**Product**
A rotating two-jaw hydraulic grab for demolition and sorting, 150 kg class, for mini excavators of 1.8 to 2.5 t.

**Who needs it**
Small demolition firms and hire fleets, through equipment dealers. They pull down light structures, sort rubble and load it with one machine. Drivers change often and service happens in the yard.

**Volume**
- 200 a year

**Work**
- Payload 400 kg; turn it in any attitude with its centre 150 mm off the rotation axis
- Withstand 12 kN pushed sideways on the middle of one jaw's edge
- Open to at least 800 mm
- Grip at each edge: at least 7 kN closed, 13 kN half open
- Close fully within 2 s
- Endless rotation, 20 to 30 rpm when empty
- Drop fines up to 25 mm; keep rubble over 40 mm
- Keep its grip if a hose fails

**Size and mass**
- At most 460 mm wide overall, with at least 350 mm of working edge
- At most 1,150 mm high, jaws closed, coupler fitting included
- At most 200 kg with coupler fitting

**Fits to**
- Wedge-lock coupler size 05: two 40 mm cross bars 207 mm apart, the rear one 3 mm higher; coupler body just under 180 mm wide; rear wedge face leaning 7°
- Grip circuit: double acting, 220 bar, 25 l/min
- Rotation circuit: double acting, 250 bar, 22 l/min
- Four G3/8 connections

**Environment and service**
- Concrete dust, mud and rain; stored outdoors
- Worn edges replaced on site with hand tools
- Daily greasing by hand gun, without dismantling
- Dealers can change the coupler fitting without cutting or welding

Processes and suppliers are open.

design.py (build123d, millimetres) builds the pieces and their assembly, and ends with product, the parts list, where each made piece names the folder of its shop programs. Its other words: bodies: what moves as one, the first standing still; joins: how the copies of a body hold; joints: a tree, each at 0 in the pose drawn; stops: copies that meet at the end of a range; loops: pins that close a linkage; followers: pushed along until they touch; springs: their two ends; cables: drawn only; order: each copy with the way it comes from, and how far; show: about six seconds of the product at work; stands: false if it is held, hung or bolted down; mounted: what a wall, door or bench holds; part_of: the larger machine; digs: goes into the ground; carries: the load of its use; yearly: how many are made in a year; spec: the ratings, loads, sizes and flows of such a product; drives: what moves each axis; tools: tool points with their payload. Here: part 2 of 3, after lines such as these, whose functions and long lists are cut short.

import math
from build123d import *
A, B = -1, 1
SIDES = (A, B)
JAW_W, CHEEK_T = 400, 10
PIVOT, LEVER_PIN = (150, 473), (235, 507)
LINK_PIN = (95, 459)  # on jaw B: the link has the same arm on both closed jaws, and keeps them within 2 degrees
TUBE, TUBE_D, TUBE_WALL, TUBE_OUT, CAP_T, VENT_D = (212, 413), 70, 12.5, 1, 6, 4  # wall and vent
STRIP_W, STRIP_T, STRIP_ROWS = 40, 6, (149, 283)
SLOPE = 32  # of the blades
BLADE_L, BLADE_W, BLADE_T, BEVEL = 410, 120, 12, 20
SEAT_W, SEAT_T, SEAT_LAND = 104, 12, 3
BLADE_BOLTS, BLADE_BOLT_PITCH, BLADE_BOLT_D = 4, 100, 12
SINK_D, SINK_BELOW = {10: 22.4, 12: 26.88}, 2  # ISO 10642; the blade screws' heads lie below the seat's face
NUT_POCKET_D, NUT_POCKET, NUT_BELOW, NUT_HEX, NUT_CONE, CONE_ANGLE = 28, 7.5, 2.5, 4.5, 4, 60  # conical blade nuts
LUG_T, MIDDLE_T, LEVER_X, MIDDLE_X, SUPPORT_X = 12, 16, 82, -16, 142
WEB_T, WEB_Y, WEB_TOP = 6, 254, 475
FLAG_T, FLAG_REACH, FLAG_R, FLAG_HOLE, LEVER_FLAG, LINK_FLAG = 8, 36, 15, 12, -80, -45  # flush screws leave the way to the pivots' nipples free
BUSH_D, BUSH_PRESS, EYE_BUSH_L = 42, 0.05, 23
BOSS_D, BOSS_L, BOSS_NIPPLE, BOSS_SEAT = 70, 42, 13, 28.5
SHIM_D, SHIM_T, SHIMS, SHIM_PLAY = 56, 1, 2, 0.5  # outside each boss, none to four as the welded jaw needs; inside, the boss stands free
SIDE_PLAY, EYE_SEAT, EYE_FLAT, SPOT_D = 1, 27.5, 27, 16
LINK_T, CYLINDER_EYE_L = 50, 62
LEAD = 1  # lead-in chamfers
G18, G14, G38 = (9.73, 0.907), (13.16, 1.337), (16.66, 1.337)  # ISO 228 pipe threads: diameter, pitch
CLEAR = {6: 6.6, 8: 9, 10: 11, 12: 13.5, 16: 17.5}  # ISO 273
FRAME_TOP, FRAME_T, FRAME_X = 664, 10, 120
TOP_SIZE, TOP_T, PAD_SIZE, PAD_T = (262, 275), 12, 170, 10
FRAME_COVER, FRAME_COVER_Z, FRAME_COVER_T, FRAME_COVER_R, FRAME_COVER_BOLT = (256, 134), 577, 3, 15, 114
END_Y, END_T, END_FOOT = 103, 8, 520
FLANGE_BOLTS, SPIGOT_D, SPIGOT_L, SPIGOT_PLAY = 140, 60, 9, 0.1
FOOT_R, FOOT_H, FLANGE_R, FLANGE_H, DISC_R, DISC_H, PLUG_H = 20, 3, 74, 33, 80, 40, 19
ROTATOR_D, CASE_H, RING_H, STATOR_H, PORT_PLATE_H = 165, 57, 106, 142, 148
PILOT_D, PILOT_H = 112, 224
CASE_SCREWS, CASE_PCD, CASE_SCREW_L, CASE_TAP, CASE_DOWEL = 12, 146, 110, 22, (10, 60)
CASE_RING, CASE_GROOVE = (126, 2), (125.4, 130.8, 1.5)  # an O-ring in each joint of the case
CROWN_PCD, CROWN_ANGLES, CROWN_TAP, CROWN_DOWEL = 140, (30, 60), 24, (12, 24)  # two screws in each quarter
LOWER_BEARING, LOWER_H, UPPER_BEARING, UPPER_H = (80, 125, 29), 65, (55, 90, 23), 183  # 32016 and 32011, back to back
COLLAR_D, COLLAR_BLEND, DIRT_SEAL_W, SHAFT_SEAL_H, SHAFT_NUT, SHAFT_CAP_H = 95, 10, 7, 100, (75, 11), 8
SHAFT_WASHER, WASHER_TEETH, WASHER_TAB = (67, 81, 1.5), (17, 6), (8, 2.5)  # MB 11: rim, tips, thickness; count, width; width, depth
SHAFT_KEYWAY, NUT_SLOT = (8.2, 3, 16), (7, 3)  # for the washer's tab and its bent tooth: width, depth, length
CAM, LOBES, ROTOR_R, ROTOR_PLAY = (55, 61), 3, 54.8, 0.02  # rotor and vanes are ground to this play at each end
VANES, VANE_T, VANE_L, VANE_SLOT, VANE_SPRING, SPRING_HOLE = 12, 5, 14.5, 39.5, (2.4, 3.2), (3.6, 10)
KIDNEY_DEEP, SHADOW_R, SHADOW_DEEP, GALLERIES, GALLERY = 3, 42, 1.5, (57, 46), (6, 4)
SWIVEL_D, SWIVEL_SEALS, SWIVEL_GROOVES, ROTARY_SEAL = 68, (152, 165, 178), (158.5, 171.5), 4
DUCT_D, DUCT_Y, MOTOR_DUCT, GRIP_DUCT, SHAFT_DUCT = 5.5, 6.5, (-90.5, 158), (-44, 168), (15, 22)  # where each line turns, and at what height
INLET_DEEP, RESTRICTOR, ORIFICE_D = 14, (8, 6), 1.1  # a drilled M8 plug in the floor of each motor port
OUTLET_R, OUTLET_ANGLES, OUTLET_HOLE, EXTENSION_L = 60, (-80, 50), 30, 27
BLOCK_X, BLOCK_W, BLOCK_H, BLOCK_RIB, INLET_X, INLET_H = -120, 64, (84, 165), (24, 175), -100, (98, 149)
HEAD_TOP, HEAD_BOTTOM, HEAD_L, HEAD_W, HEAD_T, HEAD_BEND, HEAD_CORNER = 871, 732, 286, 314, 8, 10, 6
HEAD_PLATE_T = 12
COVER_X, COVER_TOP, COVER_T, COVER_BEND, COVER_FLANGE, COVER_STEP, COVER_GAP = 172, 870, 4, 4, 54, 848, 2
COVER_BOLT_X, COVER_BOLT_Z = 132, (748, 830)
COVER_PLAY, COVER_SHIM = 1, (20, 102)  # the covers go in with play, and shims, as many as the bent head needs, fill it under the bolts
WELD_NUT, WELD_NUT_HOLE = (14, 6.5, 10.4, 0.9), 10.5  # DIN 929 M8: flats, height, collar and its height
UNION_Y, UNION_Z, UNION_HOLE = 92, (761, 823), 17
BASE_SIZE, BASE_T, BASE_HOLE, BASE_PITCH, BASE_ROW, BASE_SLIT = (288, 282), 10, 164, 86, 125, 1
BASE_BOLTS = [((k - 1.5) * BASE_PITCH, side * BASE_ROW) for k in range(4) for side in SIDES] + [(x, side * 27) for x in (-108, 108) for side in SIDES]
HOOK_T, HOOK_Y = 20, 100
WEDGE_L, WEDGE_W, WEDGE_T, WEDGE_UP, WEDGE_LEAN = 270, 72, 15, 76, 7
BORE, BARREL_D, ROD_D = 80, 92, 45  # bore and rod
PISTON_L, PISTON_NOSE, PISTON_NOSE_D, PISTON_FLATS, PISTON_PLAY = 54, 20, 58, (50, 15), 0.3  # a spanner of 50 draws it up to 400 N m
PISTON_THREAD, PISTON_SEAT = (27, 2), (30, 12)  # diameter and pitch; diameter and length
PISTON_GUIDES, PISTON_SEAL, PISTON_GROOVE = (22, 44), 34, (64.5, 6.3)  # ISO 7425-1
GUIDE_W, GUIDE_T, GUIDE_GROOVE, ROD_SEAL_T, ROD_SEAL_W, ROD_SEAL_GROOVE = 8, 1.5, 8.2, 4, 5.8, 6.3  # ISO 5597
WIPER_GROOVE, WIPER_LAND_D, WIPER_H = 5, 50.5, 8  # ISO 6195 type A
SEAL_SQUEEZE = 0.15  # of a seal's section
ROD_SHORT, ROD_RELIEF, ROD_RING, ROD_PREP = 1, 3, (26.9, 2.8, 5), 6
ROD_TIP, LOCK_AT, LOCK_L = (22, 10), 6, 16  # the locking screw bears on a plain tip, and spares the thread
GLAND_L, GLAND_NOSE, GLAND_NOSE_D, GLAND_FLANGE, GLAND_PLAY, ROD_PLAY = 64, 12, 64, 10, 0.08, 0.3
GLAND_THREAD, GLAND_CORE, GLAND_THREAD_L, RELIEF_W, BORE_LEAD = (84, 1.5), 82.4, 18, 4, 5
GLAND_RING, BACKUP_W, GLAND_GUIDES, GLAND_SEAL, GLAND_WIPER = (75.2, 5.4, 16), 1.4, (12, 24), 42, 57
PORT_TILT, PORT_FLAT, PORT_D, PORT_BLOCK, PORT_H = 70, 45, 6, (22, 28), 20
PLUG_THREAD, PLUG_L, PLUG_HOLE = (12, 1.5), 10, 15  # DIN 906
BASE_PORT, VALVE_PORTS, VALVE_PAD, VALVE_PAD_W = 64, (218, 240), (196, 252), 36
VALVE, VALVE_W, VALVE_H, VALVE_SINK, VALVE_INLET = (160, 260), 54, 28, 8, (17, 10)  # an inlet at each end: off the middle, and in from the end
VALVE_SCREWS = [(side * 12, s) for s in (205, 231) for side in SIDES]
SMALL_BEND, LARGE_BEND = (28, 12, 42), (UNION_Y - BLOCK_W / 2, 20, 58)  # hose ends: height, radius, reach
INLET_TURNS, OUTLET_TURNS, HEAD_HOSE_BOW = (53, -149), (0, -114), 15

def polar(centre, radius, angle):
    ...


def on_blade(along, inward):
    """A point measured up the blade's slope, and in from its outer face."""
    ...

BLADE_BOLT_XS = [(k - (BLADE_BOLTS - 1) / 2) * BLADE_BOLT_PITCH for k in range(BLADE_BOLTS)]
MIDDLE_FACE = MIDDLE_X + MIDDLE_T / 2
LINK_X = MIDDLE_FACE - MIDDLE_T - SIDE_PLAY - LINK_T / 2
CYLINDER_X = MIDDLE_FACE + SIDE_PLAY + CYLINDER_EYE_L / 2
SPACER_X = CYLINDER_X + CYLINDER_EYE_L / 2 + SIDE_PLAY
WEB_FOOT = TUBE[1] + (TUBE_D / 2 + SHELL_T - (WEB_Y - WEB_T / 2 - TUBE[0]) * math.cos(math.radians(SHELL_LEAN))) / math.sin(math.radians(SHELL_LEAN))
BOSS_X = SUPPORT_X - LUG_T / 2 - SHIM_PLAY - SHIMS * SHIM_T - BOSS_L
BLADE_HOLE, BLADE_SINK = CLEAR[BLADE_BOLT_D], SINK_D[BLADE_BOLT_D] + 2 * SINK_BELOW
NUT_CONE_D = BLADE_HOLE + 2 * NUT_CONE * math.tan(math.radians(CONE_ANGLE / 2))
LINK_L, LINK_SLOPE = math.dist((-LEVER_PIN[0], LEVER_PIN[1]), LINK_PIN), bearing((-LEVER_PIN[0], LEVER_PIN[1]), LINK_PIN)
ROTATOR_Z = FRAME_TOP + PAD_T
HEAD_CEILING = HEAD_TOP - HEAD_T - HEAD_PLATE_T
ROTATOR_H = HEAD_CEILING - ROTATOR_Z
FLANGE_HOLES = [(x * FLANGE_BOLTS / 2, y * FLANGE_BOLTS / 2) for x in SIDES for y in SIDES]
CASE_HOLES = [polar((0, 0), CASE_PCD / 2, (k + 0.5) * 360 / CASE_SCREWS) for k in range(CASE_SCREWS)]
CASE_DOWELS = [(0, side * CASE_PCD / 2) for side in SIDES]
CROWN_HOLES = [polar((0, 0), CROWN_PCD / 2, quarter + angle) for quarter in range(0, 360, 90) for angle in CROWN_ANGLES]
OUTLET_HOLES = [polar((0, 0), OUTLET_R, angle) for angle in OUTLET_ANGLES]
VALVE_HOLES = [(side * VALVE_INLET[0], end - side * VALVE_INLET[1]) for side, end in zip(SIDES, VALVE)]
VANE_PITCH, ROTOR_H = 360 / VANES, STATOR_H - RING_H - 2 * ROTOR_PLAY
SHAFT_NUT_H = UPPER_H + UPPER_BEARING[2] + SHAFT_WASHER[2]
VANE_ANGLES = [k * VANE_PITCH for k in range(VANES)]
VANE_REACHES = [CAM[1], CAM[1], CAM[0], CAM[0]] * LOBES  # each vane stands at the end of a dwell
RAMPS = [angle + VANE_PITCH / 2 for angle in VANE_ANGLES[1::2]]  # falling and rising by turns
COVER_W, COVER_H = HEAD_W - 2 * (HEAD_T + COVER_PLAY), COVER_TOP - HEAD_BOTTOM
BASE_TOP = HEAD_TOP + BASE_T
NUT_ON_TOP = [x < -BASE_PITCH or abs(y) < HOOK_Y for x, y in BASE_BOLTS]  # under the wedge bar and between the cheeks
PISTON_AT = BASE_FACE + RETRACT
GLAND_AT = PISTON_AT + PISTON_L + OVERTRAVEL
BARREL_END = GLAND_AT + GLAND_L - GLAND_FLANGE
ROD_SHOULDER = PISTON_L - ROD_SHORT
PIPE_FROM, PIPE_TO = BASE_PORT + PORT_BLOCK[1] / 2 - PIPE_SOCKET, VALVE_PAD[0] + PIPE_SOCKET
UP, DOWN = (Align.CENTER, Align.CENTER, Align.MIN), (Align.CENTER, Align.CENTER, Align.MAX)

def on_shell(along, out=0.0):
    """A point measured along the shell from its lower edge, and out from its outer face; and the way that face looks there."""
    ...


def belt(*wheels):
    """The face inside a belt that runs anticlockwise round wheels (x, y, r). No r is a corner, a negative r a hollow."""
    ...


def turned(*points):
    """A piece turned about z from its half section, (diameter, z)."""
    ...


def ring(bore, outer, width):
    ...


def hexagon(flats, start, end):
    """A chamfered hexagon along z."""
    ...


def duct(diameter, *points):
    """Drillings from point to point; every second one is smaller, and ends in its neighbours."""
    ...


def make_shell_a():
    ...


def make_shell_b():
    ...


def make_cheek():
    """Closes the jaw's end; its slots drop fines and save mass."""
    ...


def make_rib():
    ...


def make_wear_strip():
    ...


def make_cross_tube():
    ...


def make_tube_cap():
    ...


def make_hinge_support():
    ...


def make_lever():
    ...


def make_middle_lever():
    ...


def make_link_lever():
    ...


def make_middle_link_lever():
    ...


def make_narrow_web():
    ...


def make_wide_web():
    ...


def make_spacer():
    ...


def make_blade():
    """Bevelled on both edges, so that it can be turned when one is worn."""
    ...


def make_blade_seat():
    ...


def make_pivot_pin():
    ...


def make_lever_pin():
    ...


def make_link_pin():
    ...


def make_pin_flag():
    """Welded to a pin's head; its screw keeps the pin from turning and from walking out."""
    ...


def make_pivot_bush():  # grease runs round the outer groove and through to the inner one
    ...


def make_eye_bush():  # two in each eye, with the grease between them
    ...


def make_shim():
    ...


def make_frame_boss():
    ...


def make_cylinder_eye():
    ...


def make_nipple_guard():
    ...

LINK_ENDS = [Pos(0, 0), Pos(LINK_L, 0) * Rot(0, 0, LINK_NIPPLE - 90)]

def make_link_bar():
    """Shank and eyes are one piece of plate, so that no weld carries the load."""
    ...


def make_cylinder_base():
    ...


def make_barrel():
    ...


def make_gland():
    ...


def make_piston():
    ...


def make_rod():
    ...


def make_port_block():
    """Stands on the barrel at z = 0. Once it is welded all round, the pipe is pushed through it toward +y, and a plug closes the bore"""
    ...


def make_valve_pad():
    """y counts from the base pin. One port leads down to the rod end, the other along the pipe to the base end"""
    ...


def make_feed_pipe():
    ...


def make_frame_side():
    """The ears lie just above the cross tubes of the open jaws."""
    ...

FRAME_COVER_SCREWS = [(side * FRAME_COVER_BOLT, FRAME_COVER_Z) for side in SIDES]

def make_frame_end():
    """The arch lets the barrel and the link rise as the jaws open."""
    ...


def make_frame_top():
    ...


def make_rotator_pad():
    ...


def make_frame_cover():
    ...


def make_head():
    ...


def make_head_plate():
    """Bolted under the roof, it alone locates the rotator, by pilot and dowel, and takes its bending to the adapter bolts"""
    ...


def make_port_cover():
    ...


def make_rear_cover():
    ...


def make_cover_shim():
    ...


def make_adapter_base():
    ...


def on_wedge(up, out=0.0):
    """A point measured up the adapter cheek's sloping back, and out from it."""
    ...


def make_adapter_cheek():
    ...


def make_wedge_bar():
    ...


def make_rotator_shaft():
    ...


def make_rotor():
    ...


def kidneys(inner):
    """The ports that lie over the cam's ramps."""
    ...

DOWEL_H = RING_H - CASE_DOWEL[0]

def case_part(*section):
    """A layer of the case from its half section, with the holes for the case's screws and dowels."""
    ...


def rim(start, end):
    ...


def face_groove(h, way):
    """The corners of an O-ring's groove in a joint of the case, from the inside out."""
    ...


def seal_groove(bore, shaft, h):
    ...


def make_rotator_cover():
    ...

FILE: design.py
def make_cam_ring():
    """Three lobes; dwells and ramps are each one vane pitch long."""
    with BuildPart() as part:
        add(case_part((0, RING_H), *face_groove(RING_H, 1), *rim(RING_H, STATOR_H), *face_groove(STATOR_H, -1)[::-1], (0, STATOR_H)))
        with BuildSketch(Plane.XY.offset(RING_H)):
            with BuildLine():
                for angle, start, end in zip(VANE_ANGLES, VANE_REACHES, VANE_REACHES[1:] + VANE_REACHES[:1]):
                    points = [polar((0, 0), start + (end - start) * (1 - math.cos(math.pi * k / 6)) / 2, angle + VANE_PITCH * k / 6) for k in range(7)]
                    if start == end:
                        ThreePointArc(*points[::3])
                    else:
                        Spline(*points, tangents=[polar((0, 0), 1, way + 90) for way in (angle, angle + VANE_PITCH)])
            make_face()
        extrude(amount=STATOR_H - RING_H, mode=Mode.SUBTRACT)
    return part.part


def make_port_plate():
    """Joins the kidneys of the falling ramps to the outer gallery, and those of the rising ramps to the inner one."""
    bore = SWIVEL_D + 2 * SPIGOT_PLAY
    with BuildPart() as part:
        add(case_part((bore, STATOR_H), *rim(STATOR_H, PORT_PLATE_H), (bore, PORT_PLATE_H)))
        with BuildSketch(Plane.XY.offset(STATOR_H)):
            add(kidneys(VANE_SLOT))
        extrude(amount=KIDNEY_DEEP, mode=Mode.SUBTRACT)
        with Locations(*[(*polar((0, 0), gallery, angle), STATOR_H) for gallery, angle in zip(GALLERIES * LOBES, RAMPS)]):
            Hole(DUCT_D / 2)
    return part.part


def make_rotator_housing():
    bore, cup = SWIVEL_D + 2 * SPIGOT_PLAY, UPPER_BEARING[1]
    with BuildPart() as housing:
        for width, top in ((BLOCK_W, BLOCK_H[1]), BLOCK_RIB):
            with BuildSketch(Plane.XY.offset(BLOCK_H[0])):
                with Locations((BLOCK_X, 0)):
                    RectangleRounded(-BLOCK_X - ROTATOR_D / 3, width, 6, align=(Align.MIN, Align.CENTER))
            extrude(amount=top - BLOCK_H[0])
        Cylinder(ROTATOR_D / 2 + LEAD, PORT_PLATE_H, align=UP, mode=Mode.SUBTRACT)
        add(case_part((bore, PORT_PLATE_H), *rim(PORT_PLATE_H, ROTATOR_H), (PILOT_D, ROTATOR_H), (PILOT_D, PILOT_H - 2 * LEAD), (PILOT_D - 4 * LEAD, PILOT_H), (cup, PILOT_H), (cup, UPPER_H),
                      (cup - 12, UPPER_H), (cup - 12, UPPER_H - 1), (bore, UPPER_H - 1), *[p for h in SWIVEL_SEALS[::-1] for p in seal_groove(bore, SWIVEL_D, h)]))
        add(turned(*face_groove(PORT_PLATE_H, 1)), mode=Mode.SUBTRACT)
        with Locations(*[(*hole, PORT_PLATE_H) for hole in CASE_HOLES]):
            Cylinder(10 / 2, CASE_TAP, align=UP, mode=Mode.SUBTRACT)
        with Locations(*[(*hole, ROTATOR_H) for hole in CROWN_HOLES]):
            Hole(12 / 2, CROWN_TAP)
        with Locations((CROWN_PCD / 2, 0, ROTATOR_H)):
            Hole(CROWN_DOWEL[0] / 2, CROWN_DOWEL[1] - HEAD_PLATE_T)
        for side, swivel, gallery in zip(SIDES, SWIVEL_GROOVES, GALLERIES):  # grip lines to the swivel, motor lines to an open gallery each
            face, y = side * BLOCK_W / 2, side * DUCT_Y
            with Locations(*[Plane((INLET_X, face, h), z_dir=(0, side, 0)) for h in INLET_H]):
                Hole(G38[0] / 2, INLET_DEEP)
            with Locations(Plane((INLET_X, face, INLET_H[0]), z_dir=(0, side, 0))):
                Hole(RESTRICTOR[0] / 2, INLET_DEEP + RESTRICTOR[1])
            turn, level = GRIP_DUCT
            add(duct(DUCT_D, (INLET_X, face, INLET_H[1]), (INLET_X, y, INLET_H[1]), (INLET_X, y, level), (turn, y, level), (turn, y, swivel), (2 * LEAD - SWIVEL_D / 2, y, swivel)), mode=Mode.SUBTRACT)
            turn, level = MOTOR_DUCT
            add(duct(DUCT_D, (INLET_X, face, INLET_H[0]), (INLET_X, y, INLET_H[0]), (turn, y, INLET_H[0]), (turn, y, level), (-gallery, y, level), (-gallery, y, PORT_PLATE_H + 1)), mode=Mode.SUBTRACT)
            with Locations((0, 0, PORT_PLATE_H)):
                add(ring(2 * gallery - GALLERY[0], 2 * gallery + GALLERY[0], GALLERY[1]), mode=Mode.SUBTRACT)
            with Locations(Plane((BLOCK_X, face / 2, sum(INLET_H) / 2 - 4), z_dir=(-1, 0, 0))):  # cross-line relief valves
                add(hexagon(22, -2, 12))
    return housing.part


def make_vane():
    """Its tip lies on the origin; a spring in its foot holds it on the cam ring."""
    with BuildPart() as vane:
        with BuildSketch():
            add(belt((-VANE_L, -VANE_T / 2), (-VANE_T / 2, 0, VANE_T / 2), (-VANE_L, VANE_T / 2)))
        extrude(amount=ROTOR_H / 2, both=True)
        with Locations(Plane((-VANE_L, 0, 0), z_dir=(-1, 0, 0))):
            Hole(SPRING_HOLE[0] / 2, SPRING_HOLE[1])
    return vane.part


def spring_length(reach):  # wire 0.4, 20 long when free
    return reach - VANE_L + SPRING_HOLE[1] - VANE_SLOT


def make_shaft_nut():  # KM 11
    with BuildPart() as part:
        add(ring(UPPER_BEARING[0], *SHAFT_NUT))
        with PolarLocations(SHAFT_NUT[0] / 2, 4):
            Box(2 * NUT_SLOT[1], NUT_SLOT[0], 3 * SHAFT_NUT[1], mode=Mode.SUBTRACT)
    return part.part


def make_shaft_washer():
    """Its tab lies in the shaft's keyway, and one tooth is bent up into a slot of the nut; the other teeth are drawn flat"""
    (rim_d, tips, thickness), (teeth, width), slot_root = SHAFT_WASHER, WASHER_TEETH, SHAFT_NUT[0] / 2 - NUT_SLOT[1]
    with BuildPart() as part:
        with BuildSketch():
            Circle(rim_d / 2)
            with Locations(*[Rot(0, 0, k * 360 / teeth) for k in range(1, teeth)]):
                Rectangle(tips / 2, width, align=(Align.MIN, Align.CENTER))
            Rectangle(slot_root, width, align=(Align.MIN, Align.CENTER))
            Circle(UPPER_BEARING[0] / 2 + SPIGOT_PLAY, mode=Mode.SUBTRACT)
            with Locations((UPPER_BEARING[0] / 2, 0)):
                Rectangle(2 * WASHER_TAB[1], WASHER_TAB[0])
        extrude(amount=thickness)
        with Locations((slot_root, 0, 0)):
            Box(thickness, width, tips / 2 - slot_root, align=(Align.MIN, Align.CENTER, Align.MIN))
    return part.part


def make_restrictor():
    d, length = RESTRICTOR
    with BuildPart() as plug:
        add(socketed(turned(*shank(d, length), (d, 0), (0, 0)), 4, 0, length / 2))
        Hole(ORIFICE_D / 2)
    return plug.part


def make_shaft_cap():
    outer, wall = UPPER_BEARING[1], 3
    return turned((outer - 2 * wall, -SHAFT_CAP_H), (outer, -SHAFT_CAP_H), (outer, 0), (0, 0), (0, -wall), (outer - 2 * wall, -wall))


def dowel(diameter, length):
    return turned((0, 0), (diameter - LEAD, 0), (diameter, LEAD), (diameter, length - LEAD), (diameter - LEAD, length), (0, length))


def taper_bearing(size, cup):
    """The cup, or the cone with its rollers, of a tapered roller bearing that is wide at z = 0."""
    bore, outer, width = size
    wide, narrow = outer - 5, outer - 14
    if cup:
        return turned((wide, 0), (outer, 0), (outer, width), (narrow, width))
    return turned((bore, 1.5 * LEAD), (bore + 3 * LEAD, 0), (wide - 0.1, 0), (narrow - 0.1, width), (bore, width))


def lip_seal(bore, outer, width):
    """A U ring whose lips look toward z = 0, as it is before its lips are squeezed."""
    lip, flare = (outer - bore) / 4, SEAL_SQUEEZE * min(outer - bore, 2 * width)
    return turned((bore - flare, 0), (bore + lip, 0), ((bore + outer) / 2, width / 2), (outer - lip, 0), (outer, 0), (outer, width), (bore, width), (bore, width / 2))


def band_seal(root, face, width):
    """A seal that lies on its groove's root and slides on a face, as it is before its crown is squeezed."""
    crown, side = face + SEAL_SQUEEZE * (face - root), width / 14
    return turned((root, side), (2 * face - crown, side), (crown, 5 * side), (crown, width - 5 * side), (2 * face - crown, width - side), (root, width - side))


def make_wiper():
    """Its lip stands out through the gland's retaining land."""
    heel, outer, land = ROD_D + 2 * LEAD, ROD_D + 2 * ROD_SEAL_T, WIPER_LAND_D - ROD_PLAY
    return turned((heel, 0), (outer, 0), (outer, WIPER_GROOVE), (land, WIPER_GROOVE), (ROD_D + LEAD, WIPER_H), (ROD_D - SEAL_SQUEEZE * ROD_SEAL_T, WIPER_H), (heel, WIPER_GROOVE - LEAD))


# ---------------------------------------------------------------- other bought parts

HEX = {8: (13, 5.3), 12: (18, 7.5), 16: (24, 10)}  # flats, head
LOCK_NUT = {12: (10.8, 14.9), 16: (14.8, 19.1)}  # ISO 7040, full height: hexagon, over the collar
WASHER = (13, 24, 2.5)  # ISO 7089 M12
LOCK_WASHER = {6: (6.5, 10.8, 1.8), 8: (8.7, 16.6, 2.5), 12: (13, 19.5, 2.5)}  # DIN 25201; each pair is one ring
SOCKET = {6: (10, 5), 10: (16, 8), 12: (18, 10)}  # head, key
SUNK_SOCKET = {10: (6, 4.4), 12: (8, 4.6)}  # key, depth


def shank(d, length):
    return [(0, -length), (d - 1.2, -length), (d, 0.6 - length)]


def hex_bolt(d, length):
    with BuildPart() as bolt:
        add(hexagon(HEX[d][0], 0, HEX[d][1]))
        add(turned(*shank(d, length), (d, 0), (0, 0)))
    return bolt.part


def socketed(body, key, top, depth):
    with BuildPart() as screw:
        add(body)
        with BuildSketch(Plane.XY.offset(top)):
            RegularPolygon(key / 2, 6, major_radius=False)
        extrude(amount=-depth, mode=Mode.SUBTRACT)
    return screw.part


def cap_screw(d, length):
    head, key = SOCKET[d]
    return socketed(turned(*shank(d, length), (d, 0), (head, 0), (head, 0.9 * d), (head - 0.2 * d, d), (0, d)), key, d, 0.55 * d)


def sunk_screw(d, length):
    key, depth = SUNK_SOCKET[d]
    return socketed(turned(*shank(d, length), (d, (d - SINK_D[d]) / 2), (SINK_D[d], 0), (0, 0)), key, 0, depth)


def lock_nut(d):
    flats, (height, collar) = HEX[d][0], LOCK_NUT[d]
    with BuildPart() as part:
        add(hexagon(flats, 0, height))
        add(turned((0, height), (0.94 * flats, height), (0.8 * flats, collar), (0, collar)))
        Hole(d / 2)
    return part.part


def make_blade_nut():
    with BuildPart() as part:
        add(hexagon(19, 0, NUT_HEX))
        add(turned((0, LEAD), (NUT_CONE_D, LEAD), (NUT_CONE_D, NUT_HEX), (BLADE_HOLE, NUT_HEX + NUT_CONE), (0, NUT_HEX + NUT_CONE)))
        Hole(BLADE_BOLT_D / 2)
    return part.part


def make_weld_nut():  # its three pips are melted down
    flats, height, collar, collar_h = WELD_NUT
    with BuildPart() as part:
        add(hexagon(flats, 0, height))
        Cylinder(collar / 2, collar_h, align=DOWN)
        Hole(8 / 2)
    return part.part


def o_ring(bore, cord):
    with BuildPart() as part:
        Torus((bore + cord) / 2, cord / 2)
    return part.part


def guide_ring(bore):
    with BuildPart() as part:
        add(ring(bore, bore + 2 * GUIDE_T, GUIDE_W))
        Box(bore, 3, 4 * GUIDE_W, align=(Align.MIN, Align.CENTER, Align.CENTER), mode=Mode.SUBTRACT)
    return part.part


def make_grease_nipple():  # DIN 71412 A, G1/8
    with BuildPart() as nipple:
        add(hexagon(11, 0, 5))
        add(turned((0, -6), (G18[0], -6), (G18[0], 0), (7, 0), (7, 5), (4.8, 7), (4.8, 9), (6.5, 10.5), (6.5, 12), (4.5, 13.5), (0, 13.5)))
    return nipple.part


def make_nipple_cap():
    """Its rim stands above the guard, for the fingers to pull on."""
    return turned((4.8, 7), (14, 7), (14, 17.5), (18, 18), (18, 19.5), (16, 20), (0, 20), (0, 13.5), (6.5, 13.5), (6.5, 10.5), (4.8, 9))


def make_port_plug():
    return socketed(turned(*shank(PLUG_THREAD[0], PLUG_L), (PLUG_THREAD[0], 0), (0, 0)), 6, 0, 5)


def make_outlet_extension():
    """Brings an outlet of the rotator down through the frame's top; its stud points to -z."""
    with BuildPart() as part:
        add(hexagon(19, 0, EXTENSION_L))
        Cylinder(G14[0] / 2, 10, align=DOWN)
        with Locations((0, 0, EXTENSION_L)):
            CounterBoreHole(PORT_D / 2, G14[0] / 2, 13)
    return part.part


def hose_bend(thread, flats, tube, ferrule, height, radius, reach):
    """A swaged 90 degree hose end: its thread points to -z, the hose leaves toward +x."""
    with BuildPart() as end:
        with BuildLine(Plane.XZ) as way:
            FilletPolyline((0, -10), (0, height), (reach, height), radius=radius)
        with BuildSketch(Plane.XY.offset(-10)):
            Circle(tube / 2)
        sweep(path=way.line)
        Cylinder(thread[0] / 2, 10, align=DOWN)
        add(hexagon(flats, 0, 8))
        with Locations(Plane((0, 0, height), z_dir=(1, 0, 0))):
            add(turned((0, radius + 1), (ferrule - 4, radius + 1), (ferrule, radius + 3), (ferrule, reach), (0, reach)))
        with BuildSketch(Plane.XY.offset(-10)):
            Circle(tube / 2 - 2)
        sweep(path=way.line, mode=Mode.SUBTRACT)
    return end.part


UNION_IN, HOSE_END_L, UNION_CAP_AT = 8, 48, 20


def make_bulkhead_union():
    """G3/8 both ends; z = 0 bears on the inside of the cover."""
    with BuildPart() as union:
        add(hexagon(22, -UNION_IN, 0))
        add(ring(8, G38[0], UNION_IN + 10 + UNION_CAP_AT + 10).moved(Pos(0, 0, -UNION_IN - 10)))
        Hole(4)
    return union.part


def make_union_nut():
    with BuildPart() as part:
        add(hexagon(22, 0, 6))
        Hole(G38[0] / 2)
    return part.part


def make_union_cap():
    with BuildPart() as cap:
        add(hexagon(22, 0, 12))
        add(turned((0, 12), (18, 12), (18, 15), (13, 16), (13, 20), (0, 20)))
        Cylinder(G38[0] / 2, 10, align=UP, mode=Mode.SUBTRACT)
    return cap.part


def make_hose_end():
    with BuildPart() as end:
        add(hexagon(22, 0, 14))
        add(turned((0, 14), (13, 14), (13, 17), (21, 19), (21, HOSE_END_L), (0, HOSE_END_L)))
        Cylinder(G38[0] / 2, 10, align=UP, mode=Mode.SUBTRACT)
        Hole(4)
    return end.part


def make_holding_valve():
    """Double counterbalance valve: it locks the cylinder, and lets it yield when a jaw is forced. z = 0 lies on the pad, y counts from the base pin"""
    start, end = VALVE
    with BuildPart() as valve:
        with Locations((0, (start + end) / 2, 0)):
            Box(VALVE_W, end - start, VALVE_H, align=UP)
        chamfer(valve.edges().filter_by(Axis.Y), LEAD)
        with BuildSketch(Plane.ZX.offset(start - 6)):  # a cartridge in each end
            with Locations((VALVE_H / 2, 0)):
                RegularPolygon(11, 6)
        extrude(amount=end - start + 12)
        with Locations(*[(*screw, VALVE_H) for screw in VALVE_SCREWS]):
            CounterBoreHole(CLEAR[6] / 2, 5.5, VALVE_SINK)
        for (x, along), port, level in zip(VALVE_HOLES, VALVE_PORTS, (13, 5)):
            with Locations((x, along, VALVE_H)):
                Hole(G14[0] / 2, 12)
            add(duct(PORT_D - 1, (x, along, VALVE_H), (x, along, level), (0, along, level), (0, port, level), (0, port, 0)), mode=Mode.SUBTRACT)
            with Locations((0, port, 0)):
                Cylinder(6, 1.5, align=UP, mode=Mode.SUBTRACT)
    return valve.part


# ---------------------------------------------------------------- places

def at(x, y, z, z_dir=(0, 0, 1), x_dir=None):
    return Plane((x, y, z), x_dir=x_dir or ((1, 0, 0) if abs(z_dir[0]) < 0.5 else (0, 1, 0)), z_dir=z_dir).location


def jaw(side, x=0.0):
    """For pieces drawn as (outward, height), with their middle plane at x."""
    return at(x, 0, 0, (side, 0, 0), (0, side, 0))


def across(side, point, slope, x=0.0):
    """For pieces that lie across a jaw, with y up a slope and z toward the inside."""
    return jaw(side, x) * Plane(point, x_dir=(0, 0, -1), z_dir=(*polar((0, 0), 1, slope + 90), 0)).location * Rot(0, 0, 180)


def along_x(side, point, x, way=1, flag=-90):
    """For pins and sleeves on a jaw's point, with z toward way and x at the flag's angle."""
    out, up = polar((0, 0), 1, flag)
    return at(x, side * point[0], point[1], (way, 0, 0), (0, side * out, up))


def lift(z):
    return Pos(0, 0, z)


FLIP, ON_TOP = Rot(180, 0, 0), Rot(-90, 0, 0)  # ON_TOP turns z to +y
CYLINDER = at(CYLINDER_X, -LEVER_PIN[0], LEVER_PIN[1], (0, 1, 0), (-1, 0, 0)) * Rot(0, 0, -PORT_TILT)
PORTS = CYLINDER * Plane((0, PORT_FLAT, 0), x_dir=(-1, 0, 0), z_dir=(0, 1, 0)).location
LINK = jaw(B, LINK_X) * Pos(-LEVER_PIN[0], LEVER_PIN[1]) * Rot(0, 0, LINK_SLOPE)
LINK_EYES = [LINK * end for end in LINK_ENDS]
CYLINDER_EYES = [along_x(side, LEVER_PIN, CYLINDER_X, -side, 180) for side in SIDES]
EYES = [(eye, LINK_T) for eye in LINK_EYES] + [(eye, CYLINDER_EYE_L) for eye in CYLINDER_EYES]
CORNERS = [(side, way) for side in SIDES for way in SIDES]
BOSSES = [along_x(side, PIVOT, way * BOSS_X, way, -90 * side * way) for side, way in CORNERS]
PIVOT_PINS = [along_x(side, PIVOT, way * (SUPPORT_X + LUG_T / 2), way) for side, way in CORNERS]
LEVER_PINS = [along_x(side, LEVER_PIN, LEVER_X + LUG_T / 2, 1, LEVER_FLAG) for side in SIDES]
PINS = [*PIVOT_PINS, *LEVER_PINS, along_x(B, LINK_PIN, MIDDLE_FACE, 1, LINK_FLAG)]
NIPPLES = [boss * Pos(0, BOSS_SEAT, BOSS_NIPPLE) * ON_TOP for boss in BOSSES] + [eye * Pos(0, EYE_SEAT) * ON_TOP for eye, _ in EYES]
BLADES = [across(side, on_blade(BLADE_W / 2, 0), SLOPE) for side in SIDES]
ROTATOR = at(0, 0, ROTATOR_Z)
VANE_SLOTS = [ROTATOR * Rot(0, 0, angle) * Pos(VANE_SLOT, 0, (RING_H + STATOR_H) / 2) * Rot(0, 90, 0) for angle in VANE_ANGLES]
INLETS = [at(INLET_X, side * BLOCK_W / 2, ROTATOR_Z + h, (0, side, 0)) for side in SIDES for h in INLET_H]
RESTRICTORS = [at(INLET_X, side * (BLOCK_W / 2 - INLET_DEEP), INLET_H[0], (0, side, 0)) for side in SIDES]
EXTENSIONS = [at(*hole, ROTATOR_Z + FOOT_H, (0, 0, -1), (*polar((0, 0), 1, turn), 0)) for hole, turn in zip(OUTLET_HOLES, OUTLET_TURNS)]
OUTLETS = [place * lift(EXTENSION_L) for place in EXTENSIONS]
VALVE_INLETS = [PORTS * Pos(*hole, PORT_H + VALVE_H) * Rot(0, 0, turn) for hole, turn in zip(VALVE_HOLES, INLET_TURNS)]
VALVE_SEATS = [PORTS * Pos(x, s, PORT_H + VALVE_H - VALVE_SINK) for x, s in VALVE_SCREWS]
UNIONS = [at(COVER_X - COVER_T, side * UNION_Y, z, (1, 0, 0)) for side in SIDES for z in UNION_Z]
COVER_BOLTS = [at(way * COVER_BOLT_X, side * HEAD_W / 2, z, (0, side, 0)) for side, way in CORNERS for z in COVER_BOLT_Z]
FRAME_BOLTS = [at(way * (FRAME_X + FRAME_T / 2 + FRAME_COVER_T), y, z, (way, 0, 0)) for way in SIDES for y, z in FRAME_COVER_SCREWS]
ADAPTER_BOLTS = [at(x, y, HEAD_CEILING - WASHER[2], (0, 0, -1)) if below else at(x, y, BASE_TOP + WASHER[2]) for (x, y), below in zip(BASE_BOLTS, NUT_ON_TOP)]
ADAPTER_GRIP = BASE_TOP - HEAD_CEILING + 2 * WASHER[2]

if __name__ == "__main__":
    cheek, rib, strip, tube, cap = make_cheek(), make_rib(), make_wear_strip(), make_cross_tube(), make_tube_cap()
    support, lever, spacer = make_hinge_support(), make_lever(), make_spacer()
    narrow_web, wide_web, seat, blade = make_narrow_web(), make_wide_web(), make_blade_seat(), make_blade()
    pivot_pin, lever_pin, flag, pivot_bush, eye_bush, shim = make_pivot_pin(), make_lever_pin(), make_pin_flag(), make_pivot_bush(), make_eye_bush(), make_shim()
    cylinder_eye, guard, boss = make_cylinder_eye(), make_nipple_guard(), make_frame_boss()
    frame_side, frame_end, frame_cover, cover_shim, hook = make_frame_side(), make_frame_end(), make_frame_cover(), make_cover_shim(), make_adapter_cheek()
    nipple, nipple_cap, vane = make_grease_nipple(), make_nipple_cap(), make_vane()
    union, union_nut, union_cap, hose_end = make_bulkhead_union(), make_union_nut(), make_union_cap(), make_hose_end()
    small_bend, large_bend = hose_bend(G14, 19, 9, 18, *SMALL_BEND), hose_bend(G38, 22, 12, 21, *LARGE_BEND)
    piston_guide, rod_guide = guide_ring(BORE - 2 * GUIDE_T), guide_ring(ROD_D)
    swivel_seal, port_ring, extension = band_seal(SWIVEL_D + 2 * ROTARY_SEAL, SWIVEL_D, ROTARY_SEAL), o_ring(8, 2), make_outlet_extension()
    case_ring, case_dowel, restrictor = o_ring(*CASE_RING), dowel(*CASE_DOWEL), make_restrictor()
    short_spring, long_spring = (ring(*VANE_SPRING, spring_length(reach)) for reach in CAM)
    washer, lock_washers = ring(*WASHER), {d: ring(*size) for d, size in LOCK_WASHER.items()}
    blade_screw, flag_bolt = sunk_screw(BLADE_BOLT_D, 20), sunk_screw(10, 20)
    blade_nut, frame_bolt, cover_bolt, cover_nut = make_blade_nut(), hex_bolt(8, 16), hex_bolt(8, 25), make_weld_nut()
    flange_bolt, flange_nut, adapter_bolt, adapter_nut = hex_bolt(16, 80), lock_nut(16), hex_bolt(12, 55), lock_nut(12)
    case_screw, crown_screw, valve_screw = cap_screw(10, CASE_SCREW_L), cap_screw(12, 35), cap_screw(6, 30)
    assembly = Compound(children=[
        *[at(0, side * HOOK_Y, 0, (0, -1, 0)) * hook for side in SIDES],  # Adapter cheek
        at(0, 0, HEAD_TOP + BASE_T / 2) * make_adapter_base(),  # Adapter base-1
        at(0, 0, 0, (0, -1, 0)) * Plane(on_wedge(WEDGE_UP, WEDGE_T / 2), x_dir=(0, 0, 1), z_dir=(*polar((0, 0), 1, WEDGE_LEAN), 0)).location * make_wedge_bar(),  # Wedge bar-1
        *[place * adapter_bolt for place in ADAPTER_BOLTS],  # Adapter bolt
        *[at(x, y, z) * washer for z in (BASE_TOP, HEAD_CEILING - WASHER[2]) for x, y in BASE_BOLTS],  # Adapter washer
        *[place * lift(-ADAPTER_GRIP) * FLIP * adapter_nut for place in ADAPTER_BOLTS],  # Adapter nut
        at(0, 0, HEAD_TOP) * make_head(),  # Head-1
        at(0, 0, HEAD_CEILING + HEAD_PLATE_T / 2) * make_head_plate(),  # Head plate-1
        at(COVER_X, 0, HEAD_BOTTOM, (1, 0, 0)) * make_port_cover(),  # Port cover-1
        at(-COVER_X, 0, HEAD_BOTTOM, (-1, 0, 0), (0, -1, 0)) * make_rear_cover(),  # Rear cover-1
        *[at(way * COVER_BOLT_X, side * (COVER_W + COVER_PLAY) / 2, sum(COVER_BOLT_Z) / 2, (0, -1, 0)) * cover_shim for side, way in CORNERS],  # Cover shim
        *[place * lock_washers[8] for place in COVER_BOLTS + FRAME_BOLTS],  # Cover washer
        *[place * lift(LOCK_WASHER[8][2]) * cover_bolt for place in COVER_BOLTS],  # Cover bolt
        *[place * lift(-HEAD_T - COVER_PLAY - COVER_T) * FLIP * cover_nut for place in COVER_BOLTS],  # Cover nut
        *[place * union for place in UNIONS],  # Bulkhead union
        *[place * lift(COVER_T) * union_nut for place in UNIONS],  # Union nut
        *[place * lift(UNION_CAP_AT) * union_cap for place in UNIONS],  # Union cap
        *[place * lift(-UNION_IN) * FLIP * hose_end for place in UNIONS],  # Hose end
        *[place * large_bend for place in INLETS],  # Head hose bend
        *[at(x, y, HEAD_CEILING + HEAD_PLATE_T) * lock_washers[12] for x, y in CROWN_HOLES],  # Rotator washer
        *[at(x, y, HEAD_CEILING + HEAD_PLATE_T + LOCK_WASHER[12][2]) * crown_screw for x, y in CROWN_HOLES],  # Rotator screw
        ROTATOR * make_rotator_housing(),  # Rotator housing-1
        *[ROTATOR * place * restrictor for place in RESTRICTORS],  # Rotator restrictor
        ROTATOR * Pos(CROWN_PCD / 2, 0, ROTATOR_H + HEAD_PLATE_T) * FLIP * dowel(*CROWN_DOWEL),  # Rotator crown dowel-1
        ROTATOR * lift(PILOT_H) * make_shaft_cap(),  # Rotator cap-1
        ROTATOR * make_port_plate(),  # Rotator port plate-1
        ROTATOR * make_cam_ring(),  # Rotator cam ring-1
        ROTATOR * make_rotator_cover(),  # Rotator cover-1
        *[ROTATOR * Pos(x, y, CASE_H) * FLIP * case_screw for x, y in CASE_HOLES],  # Rotator case screw
        *[ROTATOR * Pos(x, y, DOWEL_H) * case_dowel for x, y in CASE_DOWELS],  # Rotator case dowel
        *[ROTATOR * lift(h + way * CASE_GROOVE[2] / 2) * case_ring for h, way in ((RING_H, 1), (STATOR_H, -1), (PORT_PLATE_H, 1))],  # Rotator case ring
        ROTATOR * lift(LOWER_H) * taper_bearing(LOWER_BEARING, True),  # Lower bearing cup-1
        ROTATOR * lift(LOWER_H) * taper_bearing(LOWER_BEARING, False),  # Lower bearing cone-1
        ROTATOR * lift(UPPER_H + UPPER_BEARING[2]) * FLIP * taper_bearing(UPPER_BEARING, True),  # Upper bearing cup-1
        ROTATOR * lift(UPPER_H + UPPER_BEARING[2]) * FLIP * taper_bearing(UPPER_BEARING, False),  # Upper bearing cone-1
        ROTATOR * lift(UPPER_H + UPPER_BEARING[2]) * make_shaft_washer(),  # Rotator tab washer-1
        ROTATOR * lift(SHAFT_NUT_H) * make_shaft_nut(),  # Rotator shaft nut-1
        ROTATOR * lift(CASE_H) * lip_seal(COLLAR_D, LOWER_BEARING[1], DIRT_SEAL_W),  # Rotator dirt seal-1
        ROTATOR * lift(SHAFT_SEAL_H - ROTARY_SEAL / 2) * band_seal(LOWER_BEARING[0] + 2 * ROTARY_SEAL, LOWER_BEARING[0], ROTARY_SEAL),  # Rotator shaft seal-1
        *[ROTATOR * lift(h - ROTARY_SEAL / 2) * swivel_seal for h in SWIVEL_SEALS],  # Swivel seal
        ROTATOR * make_rotator_shaft(),  # Rotator shaft-1
        ROTATOR * make_rotor(),  # Rotator rotor-1
        *[ROTATOR * Rot(0, 0, angle) * Pos(reach, 0, (RING_H + STATOR_H) / 2) * vane for angle, reach in zip(VANE_ANGLES, VANE_REACHES)],  # Rotator vane
        *[slot * short_spring for slot, reach in zip(VANE_SLOTS, VANE_REACHES) if reach == CAM[0]],  # Vane spring in
        *[slot * long_spring for slot, reach in zip(VANE_SLOTS, VANE_REACHES) if reach == CAM[1]],  # Vane spring out
        *[at(x, y, FRAME_TOP - TOP_T, (0, 0, -1)) * flange_bolt for x, y in FLANGE_HOLES],  # Flange bolt
        *[at(x, y, ROTATOR_Z + FLANGE_H) * flange_nut for x, y in FLANGE_HOLES],  # Flange nut
        *[place * extension for place in EXTENSIONS],  # Outlet extension
        *[place * small_bend for place in OUTLETS + VALVE_INLETS],  # Grip hose bend
        at(0, 0, FRAME_TOP + PAD_T / 2) * make_rotator_pad(),  # Rotator pad-1
        at(0, 0, FRAME_TOP - TOP_T / 2) * make_frame_top(),  # Frame top-1
        *[jaw(B, way * FRAME_X) * frame_side for way in SIDES],  # Frame side
        *[at(0, side * END_Y, 0, (0, -1, 0)) * frame_end for side in SIDES],  # Frame end
        *[place * boss for place in BOSSES],  # Frame boss
        *[place * pivot_bush for place in BOSSES],  # Pivot bush
        *[place * lift(BOSS_L + k * SHIM_T) * shim for k in range(SHIMS) for place in BOSSES],  # Shim
        *[at(way * (FRAME_X + (FRAME_T + FRAME_COVER_T) / 2), 0, FRAME_COVER_Z, (1, 0, 0)) * frame_cover for way in SIDES],  # Frame cover
        *[place * lift(LOCK_WASHER[8][2]) * frame_bolt for place in FRAME_BOLTS],  # Frame bolt
        *[jaw(side) * Pos(*TUBE) * tube for side in SIDES],  # Cross tube
        *[jaw(side, way * (JAW_W / 2 + TUBE_OUT + CAP_T / 2)) * Pos(*TUBE) * cap for side, way in CORNERS],  # Tube cap
        jaw(A) * make_shell_a(),  # Shell A-1
        jaw(B) * make_shell_b(),  # Shell B-1
        *[jaw(side, way * (JAW_W - CHEEK_T) / 2) * cheek for side, way in CORNERS],  # Cheek
        *[jaw(side) * rib for side in SIDES],  # Rib

        *[across(side, on_shell(row, STRIP_T / 2)[0], on_shell(row)[1] + 90) * strip for side in SIDES for row in STRIP_ROWS],  # Wear strip
        *[jaw(side, way * SUPPORT_X) * support for side, way in CORNERS],  # Hinge support
        *[jaw(side, x) * lever for side, x in ((A, LEVER_X), (B, LEVER_X), (A, -LEVER_X))],  # Lever
        jaw(A, MIDDLE_X) * make_middle_lever(),  # Middle lever-1
        jaw(B, -LEVER_X) * make_link_lever(),  # Link lever-1
        jaw(B, MIDDLE_X) * make_middle_link_lever(),  # Middle link lever-1
        *[at(LINK_X, side * WEB_Y, WEB_FOOT, (0, -1, 0)) * narrow_web for side in SIDES],  # Narrow web
        *[at(MIDDLE_FACE, side * WEB_Y, WEB_FOOT, (0, -1, 0)) * wide_web for side in SIDES],  # Wide web
        *[along_x(side, LEVER_PIN, SPACER_X) * spacer for side in SIDES],  # Spacer
        *[place * lift(BLADE_T) * seat for place in BLADES],  # Blade seat
        *[place * blade for place in BLADES],  # Blade
        *[place * Pos(x, 0, BLADE_T + SEAT_T - SINK_BELOW) * blade_screw for place in BLADES for x in BLADE_BOLT_XS],  # Blade screw
        *[place * Pos(x, 0, NUT_BELOW) * blade_nut for place in BLADES for x in BLADE_BOLT_XS],  # Blade nut
        *[place * pivot_pin for place in PIVOT_PINS],  # Pivot pin
        *[place * lever_pin for place in LEVER_PINS],  # Lever pin
        PINS[-1] * make_link_pin(),  # Link pin-1
        *[place * lift(FLAG_T / 2) * flag for place in PINS],  # Pin flag
        *[place * Pos(FLAG_REACH, 0, FLAG_T) * flag_bolt for place in PINS],  # Flag bolt
        LINK * make_link_bar(),  # Link bar-1
        *[place * cylinder_eye for place in CYLINDER_EYES],  # Cylinder eye
        *[eye * lift(z) * eye_bush for eye, length in EYES for z in (-length / 2, length / 2 - EYE_BUSH_L)],  # Eye bush
        *[eye * ON_TOP * Rot(0, 0, 90) * guard for eye, _ in EYES],  # Nipple guard
        *[place * nipple for place in NIPPLES],  # Grease nipple
        *[place * nipple_cap for place in NIPPLES],  # Nipple cap
        CYLINDER * make_cylinder_base(),  # Cylinder base-1
        CYLINDER * make_barrel(),  # Barrel-1
        PORTS * Pos(0, BASE_PORT) * make_port_block(),  # Port block-1
        PORTS * Pos(0, BASE_PORT - PORT_BLOCK[1] / 2, PORT_H / 2) * Rot(90, 0, 0) * make_port_plug(),  # Port plug-1
        PORTS * make_valve_pad(),  # Valve pad-1
        PORTS * Pos(0, PIPE_FROM, PORT_H / 2) * ON_TOP * make_feed_pipe(),  # Feed pipe-1
        PORTS * lift(PORT_H) * make_holding_valve(),  # Holding valve-1
        *[PORTS * Pos(0, port, PORT_H + 0.75) * port_ring for port in VALVE_PORTS],  # Port ring
        *[place * lock_washers[6] for place in VALVE_SEATS],  # Valve washer
        *[place * lift(LOCK_WASHER[6][2]) * valve_screw for place in VALVE_SEATS],  # Valve screw
        CYLINDER * lift(GLAND_AT) * make_gland(),  # Gland-1
        CYLINDER * lift(GLAND_AT + GLAND_RING[2] + (GLAND_RING[1] - BACKUP_W) / 2) * o_ring(74.5, 3),  # Gland ring-1
        CYLINDER * lift(GLAND_AT + GLAND_RING[2] + GLAND_RING[1] - BACKUP_W) * ring(GLAND_RING[0], BORE, BACKUP_W),  # Back-up ring-1
        *[CYLINDER * lift(GLAND_AT + s) * rod_guide for s in GLAND_GUIDES],  # Rod guide
        CYLINDER * lift(GLAND_AT + GLAND_SEAL + (ROD_SEAL_GROOVE - ROD_SEAL_W) / 2) * lip_seal(ROD_D, ROD_D + 2 * ROD_SEAL_T, ROD_SEAL_W),  # Rod seal-1
        CYLINDER * lift(GLAND_AT + GLAND_WIPER) * make_wiper(),  # Wiper-1
        CYLINDER * lift(PISTON_AT + ROD_SHORT) * make_rod(),  # Rod-1
        CYLINDER * lift(PISTON_AT + PISTON_L - PISTON_SEAT[1] + ROD_RING[2] + ROD_RING[1] / 2) * o_ring(26.5, 2),  # Rod ring-1
        CYLINDER * lift(PISTON_AT) * make_piston(),  # Piston-1
        *[CYLINDER * lift(PISTON_AT + s) * piston_guide for s in PISTON_GUIDES],  # Piston guide
        CYLINDER * lift(PISTON_AT + PISTON_SEAL) * band_seal(PISTON_GROOVE[0], BORE, PISTON_GROOVE[1]),  # Piston seal-1
        CYLINDER * Pos(0, ROD_TIP[0] / 2 + LOCK_L, PISTON_AT + LOCK_AT) * ON_TOP * socketed(turned(*shank(6, LOCK_L), (6, 0), (0, 0)), 3, 0, 6.2),  # Locking screw-1
    ])


# ---------------------------------------------------------------- the product

PAINT, ORANGE, BLACK, ZINC = "#33363a paint", "#e2601f paint", "#1e1f21 paint", "zinc steel"
S355, S235, WEAR, C45, ALLOY = "structural steel S355", "mild steel S235", "wear steel 450 HB", "steel C45", "alloy steel 42CrMo4"
CASE_STEEL, STAINLESS = "case-hardening steel 16MnCr5", "stainless steel 304"
# The crowd force bends the rotator with 9 kN m. Its bearings' load centres lie 135 apart and take 78 and 66 kN, against static ratings of 216 and 116.
ROTATOR_UNIT = "hydraulic rotator for rigid mounting, 30 kN axial, 10 kN m tilting, vane motor 250 bar 22 l/min, two-way swivel, flange 140 x 140"
GRIP_BAR, RELIEF_BAR, TURN_BAR, GRIP_FLOW = 220, 280, 250, 25  # bar, l/min
PAYLOAD = 400
PISTON_AREA = math.pi * BORE ** 2 / 4
GRIP_FORCE = round(PISTON_AREA * GRIP_BAR / 10)
CROWD_FORCE = 12000
X, Y, Z = Vector(1, 0, 0), Vector(0, 1, 0), Vector(0, 0, 1)
PORT_WAY = PORTS.z_axis.direction


def made(material, finish, *names, **words):
    return {name: {"folder": name.lower().replace(" ", "_"), "material": material, "finish": finish, **words} for name in names}


def thread(male, size, start, end):
    start, end = ([0, 0, p] if isinstance(p, (int, float)) else list(p) for p in (start, end))
    return {"male": male, "d": size[0], "pitch": size[1], "from": start, "to": end}


def bought(name, material, finish, *threads, **words):
    return {"bought": name, "material": material, "finish": finish, **({"threads": list(threads)} if threads else {}), **words}


def copies(piece, *numbers):
    return [f"{piece}-{n}" for n in numbers]


def first(piece, count):
    return copies(piece, *range(1, count + 1))


def put(names, way=None, travel=60):
    names = [names] if isinstance(names, str) else names
    return {"put": names} if way is None else {"put": names, "from": list(Vector(way).normalized()), "travel": travel}


def group(name, *steps):
    return {"group": name, "steps": list(steps)}


def each(piece, places, numbers, way=1, travel=60):
    """One step for each copy, along the z of its own place."""
    return [put(f"{piece}-{n}", place.z_axis.direction * way, travel) for place, n in zip(places, numbers)]


def joined(how, piece, *others):
    return [[piece, other, how] for other in others]


def jaw_parts(side):
    """The copies of a jaw's weldment, by their job."""
    n = SIDES.index(side) + 1
    pair = (2 * n - 1, 2 * n)
    return {"tube": [f"Cross tube-{n}"], "rib": [f"Rib-{n}"], "shell": [f"Shell {'AB'[n - 1]}-1"], "seat": [f"Blade seat-{n}"], "spacer": [f"Spacer-{n}"],
            "levers": ["Lever-3", "Middle lever-1", "Lever-1"] if side == A else ["Link lever-1", "Middle link lever-1", "Lever-2"],
            "webs": [f"Narrow web-{n}", f"Wide web-{n}"], "supports": copies("Hinge support", *pair), "cheeks": copies("Cheek", *pair),
            "caps": copies("Tube cap", *pair), "strips": copies("Wear strip", *pair), "blade": [f"Blade-{n}"],
            "screws": first("Blade screw", n * BLADE_BOLTS)[-BLADE_BOLTS:], "nuts": first("Blade nut", n * BLADE_BOLTS)[-BLADE_BOLTS:]}


def jaw_welds(side):  # MAG fillets, leg 10 at levers and supports and 5 elsewhere
    p = jaw_parts(side)
    return [*joined("weld", *p["tube"], *p["rib"], *p["shell"], *p["levers"], *p["supports"], *p["cheeks"], *p["caps"]),
            *joined("weld", *p["shell"], *p["rib"], *p["seat"], *p["cheeks"], *p["strips"], *p["levers"], *p["supports"]),
            *joined("weld", *p["seat"], *p["rib"], *p["cheeks"]), *joined("weld", p["webs"][0], *p["levers"][:2]),
            *joined("weld", p["webs"][1], *p["levers"][1:]), *joined("weld", *p["spacer"], p["levers"][2])]


def jaw_steps(side):
    p, under = jaw_parts(side), -BLADES[SIDES.index(side)].z_axis.direction
    return [put(p["tube"]), put(p["shell"], Y * side, 220), put(p["seat"], under), put(p["rib"], X, 230),
            put(p["levers"][1], -X, 200), put(p["levers"][0], -X, 140), put(p["levers"][2], X, 140), put(p["spacer"], Z), put(p["webs"], Y * side),
            *[put(p[job][k], X * way, 90) for job in ("supports", "cheeks", "caps") for k, way in enumerate(SIDES)], put(p["strips"], Y * side, 100),
            put(p["blade"], under), put(p["screws"], -under, 40), put(p["nuts"], under, 30)]


def eye_parts(n):
    return [*copies("Eye bush", 2 * n - 1, 2 * n), f"Nipple guard-{n}", f"Grease nipple-{n + 4}", f"Nipple cap-{n + 4}"]


def eye_steps(n):
    eye, (low, high, _, nipple_copy, cap_copy) = EYES[n - 1][0], eye_parts(n)
    return [put(low, -eye.z_axis.direction, 40), put(high, eye.z_axis.direction, 40), put(nipple_copy, eye.y_axis.direction, 30), put(cap_copy, eye.y_axis.direction, 30)]


PIN_COPIES = [*first("Pivot pin", 4), *first("Lever pin", 2), "Link pin-1"]


def pin_parts(*numbers):
    return [name for n in numbers for name in (PIN_COPIES[n - 1], f"Pin flag-{n}", f"Flag bolt-{n}")]


def pin_steps(n, travel, *aside):
    (pin_copy, flag_copy, bolt), place = pin_parts(n), PINS[n - 1]
    way = place.z_axis.direction
    return [group(f"pin {n}", put(pin_copy), put(flag_copy, place.x_axis.direction, 30)), {"put": [f"@pin {n}"], "path": [list(way * travel), *aside]}, put(bolt, way, 30)]


def nut_steps(names):
    """The weld nuts of a cover, from inside its two flanges."""
    return [put(pair, -Y * side, 20) for pair, side in zip((names[:2], names[2:]), SIDES)]


def cover_steps(numbers, side):
    return [put(copies("Cover washer", *numbers), Y * side, 20), put(copies("Cover bolt", *numbers), Y * side, 40)]


def hinge(name, on, moves, side, point, x=0.0, **words):
    return {"name": name, "type": "hinge", "on": on, "moves": moves, "at": [x, side * point[0], point[1]], "axis": [side, 0, 0], **words}


def hose_mouth(place, bend):
    return list((place * Pos(bend[2], 0, bend[0])).position)


def head_hose(union_at, inlet):
    """Bows out round the rotator, which gives it slack."""
    start, end = (union_at * lift(-UNION_IN - HOSE_END_L)).position, Vector(hose_mouth(inlet, LARGE_BEND))
    middle = (start + end) / 2 + inlet.z_axis.direction * HEAD_HOSE_BOW
    return {"d": 15, "finish": "black rubber", "through": [["head", list(point), list(-X)] for point in (start, middle, end)]}


def grip_hose(inlet, outlet, loop):
    """Loops from the valve over the barrel to the rotator, one at each end of the frame, and follows the barrel by bending. It is fitted without twist on the closed jaws."""
    way = [[body, list(point), list(X.rotate(Axis.Y, -climb).rotate(Axis.Z, heading))] for body, point, heading, climb in loop]
    return {"d": 13, "finish": "black rubber", "through": [["barrel", hose_mouth(inlet, SMALL_BEND), list(inlet.x_axis.direction)], *way,
                                                           ["frame", hose_mouth(outlet, SMALL_BEND), list(-outlet.x_axis.direction)]]}


def oil(bar, start, end):
    return {"of": "hydraulic oil", "bar": bar, "in": list(start.position), "out": list(end.position)}


VANE_COPIES = first("Rotator vane", VANES)
SPRING_COPIES = [f"Vane spring {'in' if reach == CAM[0] else 'out'}-{VANE_REACHES[:n].count(reach) + 1}" for n, reach in enumerate(VANE_REACHES)]
ROTATOR_FIXED = ["Rotator housing-1", "Rotator crown dowel-1", "Rotator cap-1", "Rotator port plate-1", "Rotator cam ring-1", "Rotator cover-1", *first("Rotator case screw", CASE_SCREWS),
                 *first("Rotator case dowel", 2), *first("Rotator case ring", 3), "Lower bearing cup-1", "Upper bearing cup-1", "Rotator dirt seal-1", "Rotator shaft seal-1",
                 *first("Swivel seal", len(SWIVEL_SEALS)), *first("Rotator restrictor", 2)]
ROTATOR_TURNING = ["Rotator shaft-1", "Lower bearing cone-1", "Upper bearing cone-1", "Rotator tab washer-1", "Rotator shaft nut-1", "Rotator rotor-1", *SPRING_COPIES]
FRAME_WELDMENT = ["Frame top-1", "Rotator pad-1", *first("Frame side", 2), *first("Frame end", 2), *first("Frame boss", 4)]
GLAND_SEALS = [*first("Rod guide", 2), "Rod seal-1", "Wiper-1", "Back-up ring-1", "Gland ring-1"]
PISTON_SEALS = [*first("Piston guide", 2), "Piston seal-1"]
REAR_NUTS, PORT_NUTS = ([f"Cover nut-{n}" for n, place in enumerate(COVER_BOLTS, 1) if place.position.X * way > 0] for way in SIDES)
TOP_BOLTS, UNDER_BOLTS = ([n + 1 for n, below in enumerate(NUT_ON_TOP) if below == which] for which in (False, True))

product = {
    "name": "Rotating demolition and sorting grab, 150 kg class",
    "yearly": 200,
    "part_of": "mini excavator of 1.8 to 2.5 t",
    "stands": False,
    "digs": first("Blade", 2) + first("Blade seat", 2),
    "mounted": first("Adapter cheek", 2),  # the coupler also bears on the wedge bar
    "pieces": {
        **made(S355, PAINT, "Wedge bar", "Rotator pad", "Frame top", "Frame end", "Frame boss",
               "Cross tube", "Tube cap", "Narrow web", "Wide web", "Spacer", "Pin flag",
               "Cylinder eye", "Nipple guard", "Cylinder base", "Port block", "Valve pad"),
        **made(S235, PAINT, "Head", "Feed pipe"),
        **made(S235, ORANGE, "Port cover", "Rear cover", "Frame cover"),
        **made(WEAR, PAINT, "Shell A", "Shell B", "Cheek", "Rib", "Wear strip", "Blade seat", "Blade"),
        **made(WEAR, PAINT, "Hinge support", "Lever", "Middle lever", "Link lever", "Middle link lever", "Link bar", "Frame side", "Head plate", "Adapter base", "Adapter cheek"),
        **made(ALLOY, PAINT, "Pivot pin", "Lever pin", "Link pin"),
        **made(CASE_STEEL, "blackened steel", "Pivot bush", "Eye bush"),
        **made(STAINLESS, "stainless steel", "Shim", "Cover shim"),
        **made(S355, PAINT, "Barrel", threads=[thread(False, GLAND_THREAD, BARREL_END, BARREL_END - GLAND_THREAD_L)]),
        **made(C45, ZINC, "Gland", threads=[thread(True, GLAND_THREAD, GLAND_L - GLAND_FLANGE - GLAND_THREAD_L, GLAND_L - GLAND_FLANGE - RELIEF_W)]),
        **made(C45, "steel", "Piston", threads=[thread(False, PISTON_THREAD, 0, PISTON_L - PISTON_SEAT[1] - LEAD)]),
        **made(C45, "chrome", "Rod", threads=[thread(True, PISTON_THREAD, ROD_TIP[1], ROD_SHOULDER - PISTON_SEAT[1] - ROD_RELIEF)]),
        **{name: bought(ROTATOR_UNIT, "steel", BLACK) for name in ("Rotator cam ring", "Rotator cover", "Rotator port plate", "Rotator cap")},
        "Rotator case screw": bought(ROTATOR_UNIT, "steel", BLACK, thread(True, (10, 1.5), 32 - CASE_SCREW_L, -CASE_SCREW_L)),
        **{name: bought(ROTATOR_UNIT, "steel", "steel") for name in ("Rotator rotor", "Rotator vane", "Rotator case dowel", "Rotator crown dowel", "Rotator tab washer",
                                                                     "Lower bearing cup", "Lower bearing cone", "Upper bearing cup", "Upper bearing cone")},
        **{name: bought(ROTATOR_UNIT, "spring steel", "steel") for name in ("Vane spring in", "Vane spring out")},  # one spring, at its two fitted lengths
        **{name: bought(ROTATOR_UNIT, "rubber NBR", "black rubber") for name in ("Rotator dirt seal", "Rotator shaft seal", "Swivel seal", "Rotator case ring")},
        "Rotator shaft nut": bought(ROTATOR_UNIT, "steel", "steel", thread(False, (UPPER_BEARING[0], 2), 0, SHAFT_NUT[1])),
        "Rotator restrictor": bought(ROTATOR_UNIT, "steel", "steel", thread(True, (RESTRICTOR[0], 1.25), 0, -RESTRICTOR[1])),
        "Rotator housing": bought(ROTATOR_UNIT, "ductile iron", BLACK, *[thread(False, (12, 1.75), (*hole, ROTATOR_H), (*hole, ROTATOR_H - CROWN_TAP)) for hole in CROWN_HOLES],
                                  *[thread(False, (10, 1.5), (*hole, PORT_PLATE_H), (*hole, PORT_PLATE_H + CASE_TAP)) for hole in CASE_HOLES],
                                  *[thread(False, G38, (INLET_X, side * BLOCK_W / 2, h), (INLET_X, side * (BLOCK_W / 2 - INLET_DEEP), h)) for side in SIDES for h in INLET_H],
                                  *[thread(False, (RESTRICTOR[0], 1.25), place.position, (place * lift(-RESTRICTOR[1])).position) for place in RESTRICTORS]),
        "Rotator shaft": bought(ROTATOR_UNIT, "steel", BLACK, *[thread(False, G14, (*hole, FOOT_H), (*hole, FOOT_H + 13)) for hole in OUTLET_HOLES],
                                thread(True, (UPPER_BEARING[0], 2), UPPER_H + UPPER_BEARING[2], SHAFT_NUT_H + SHAFT_NUT[1] + LEAD)),
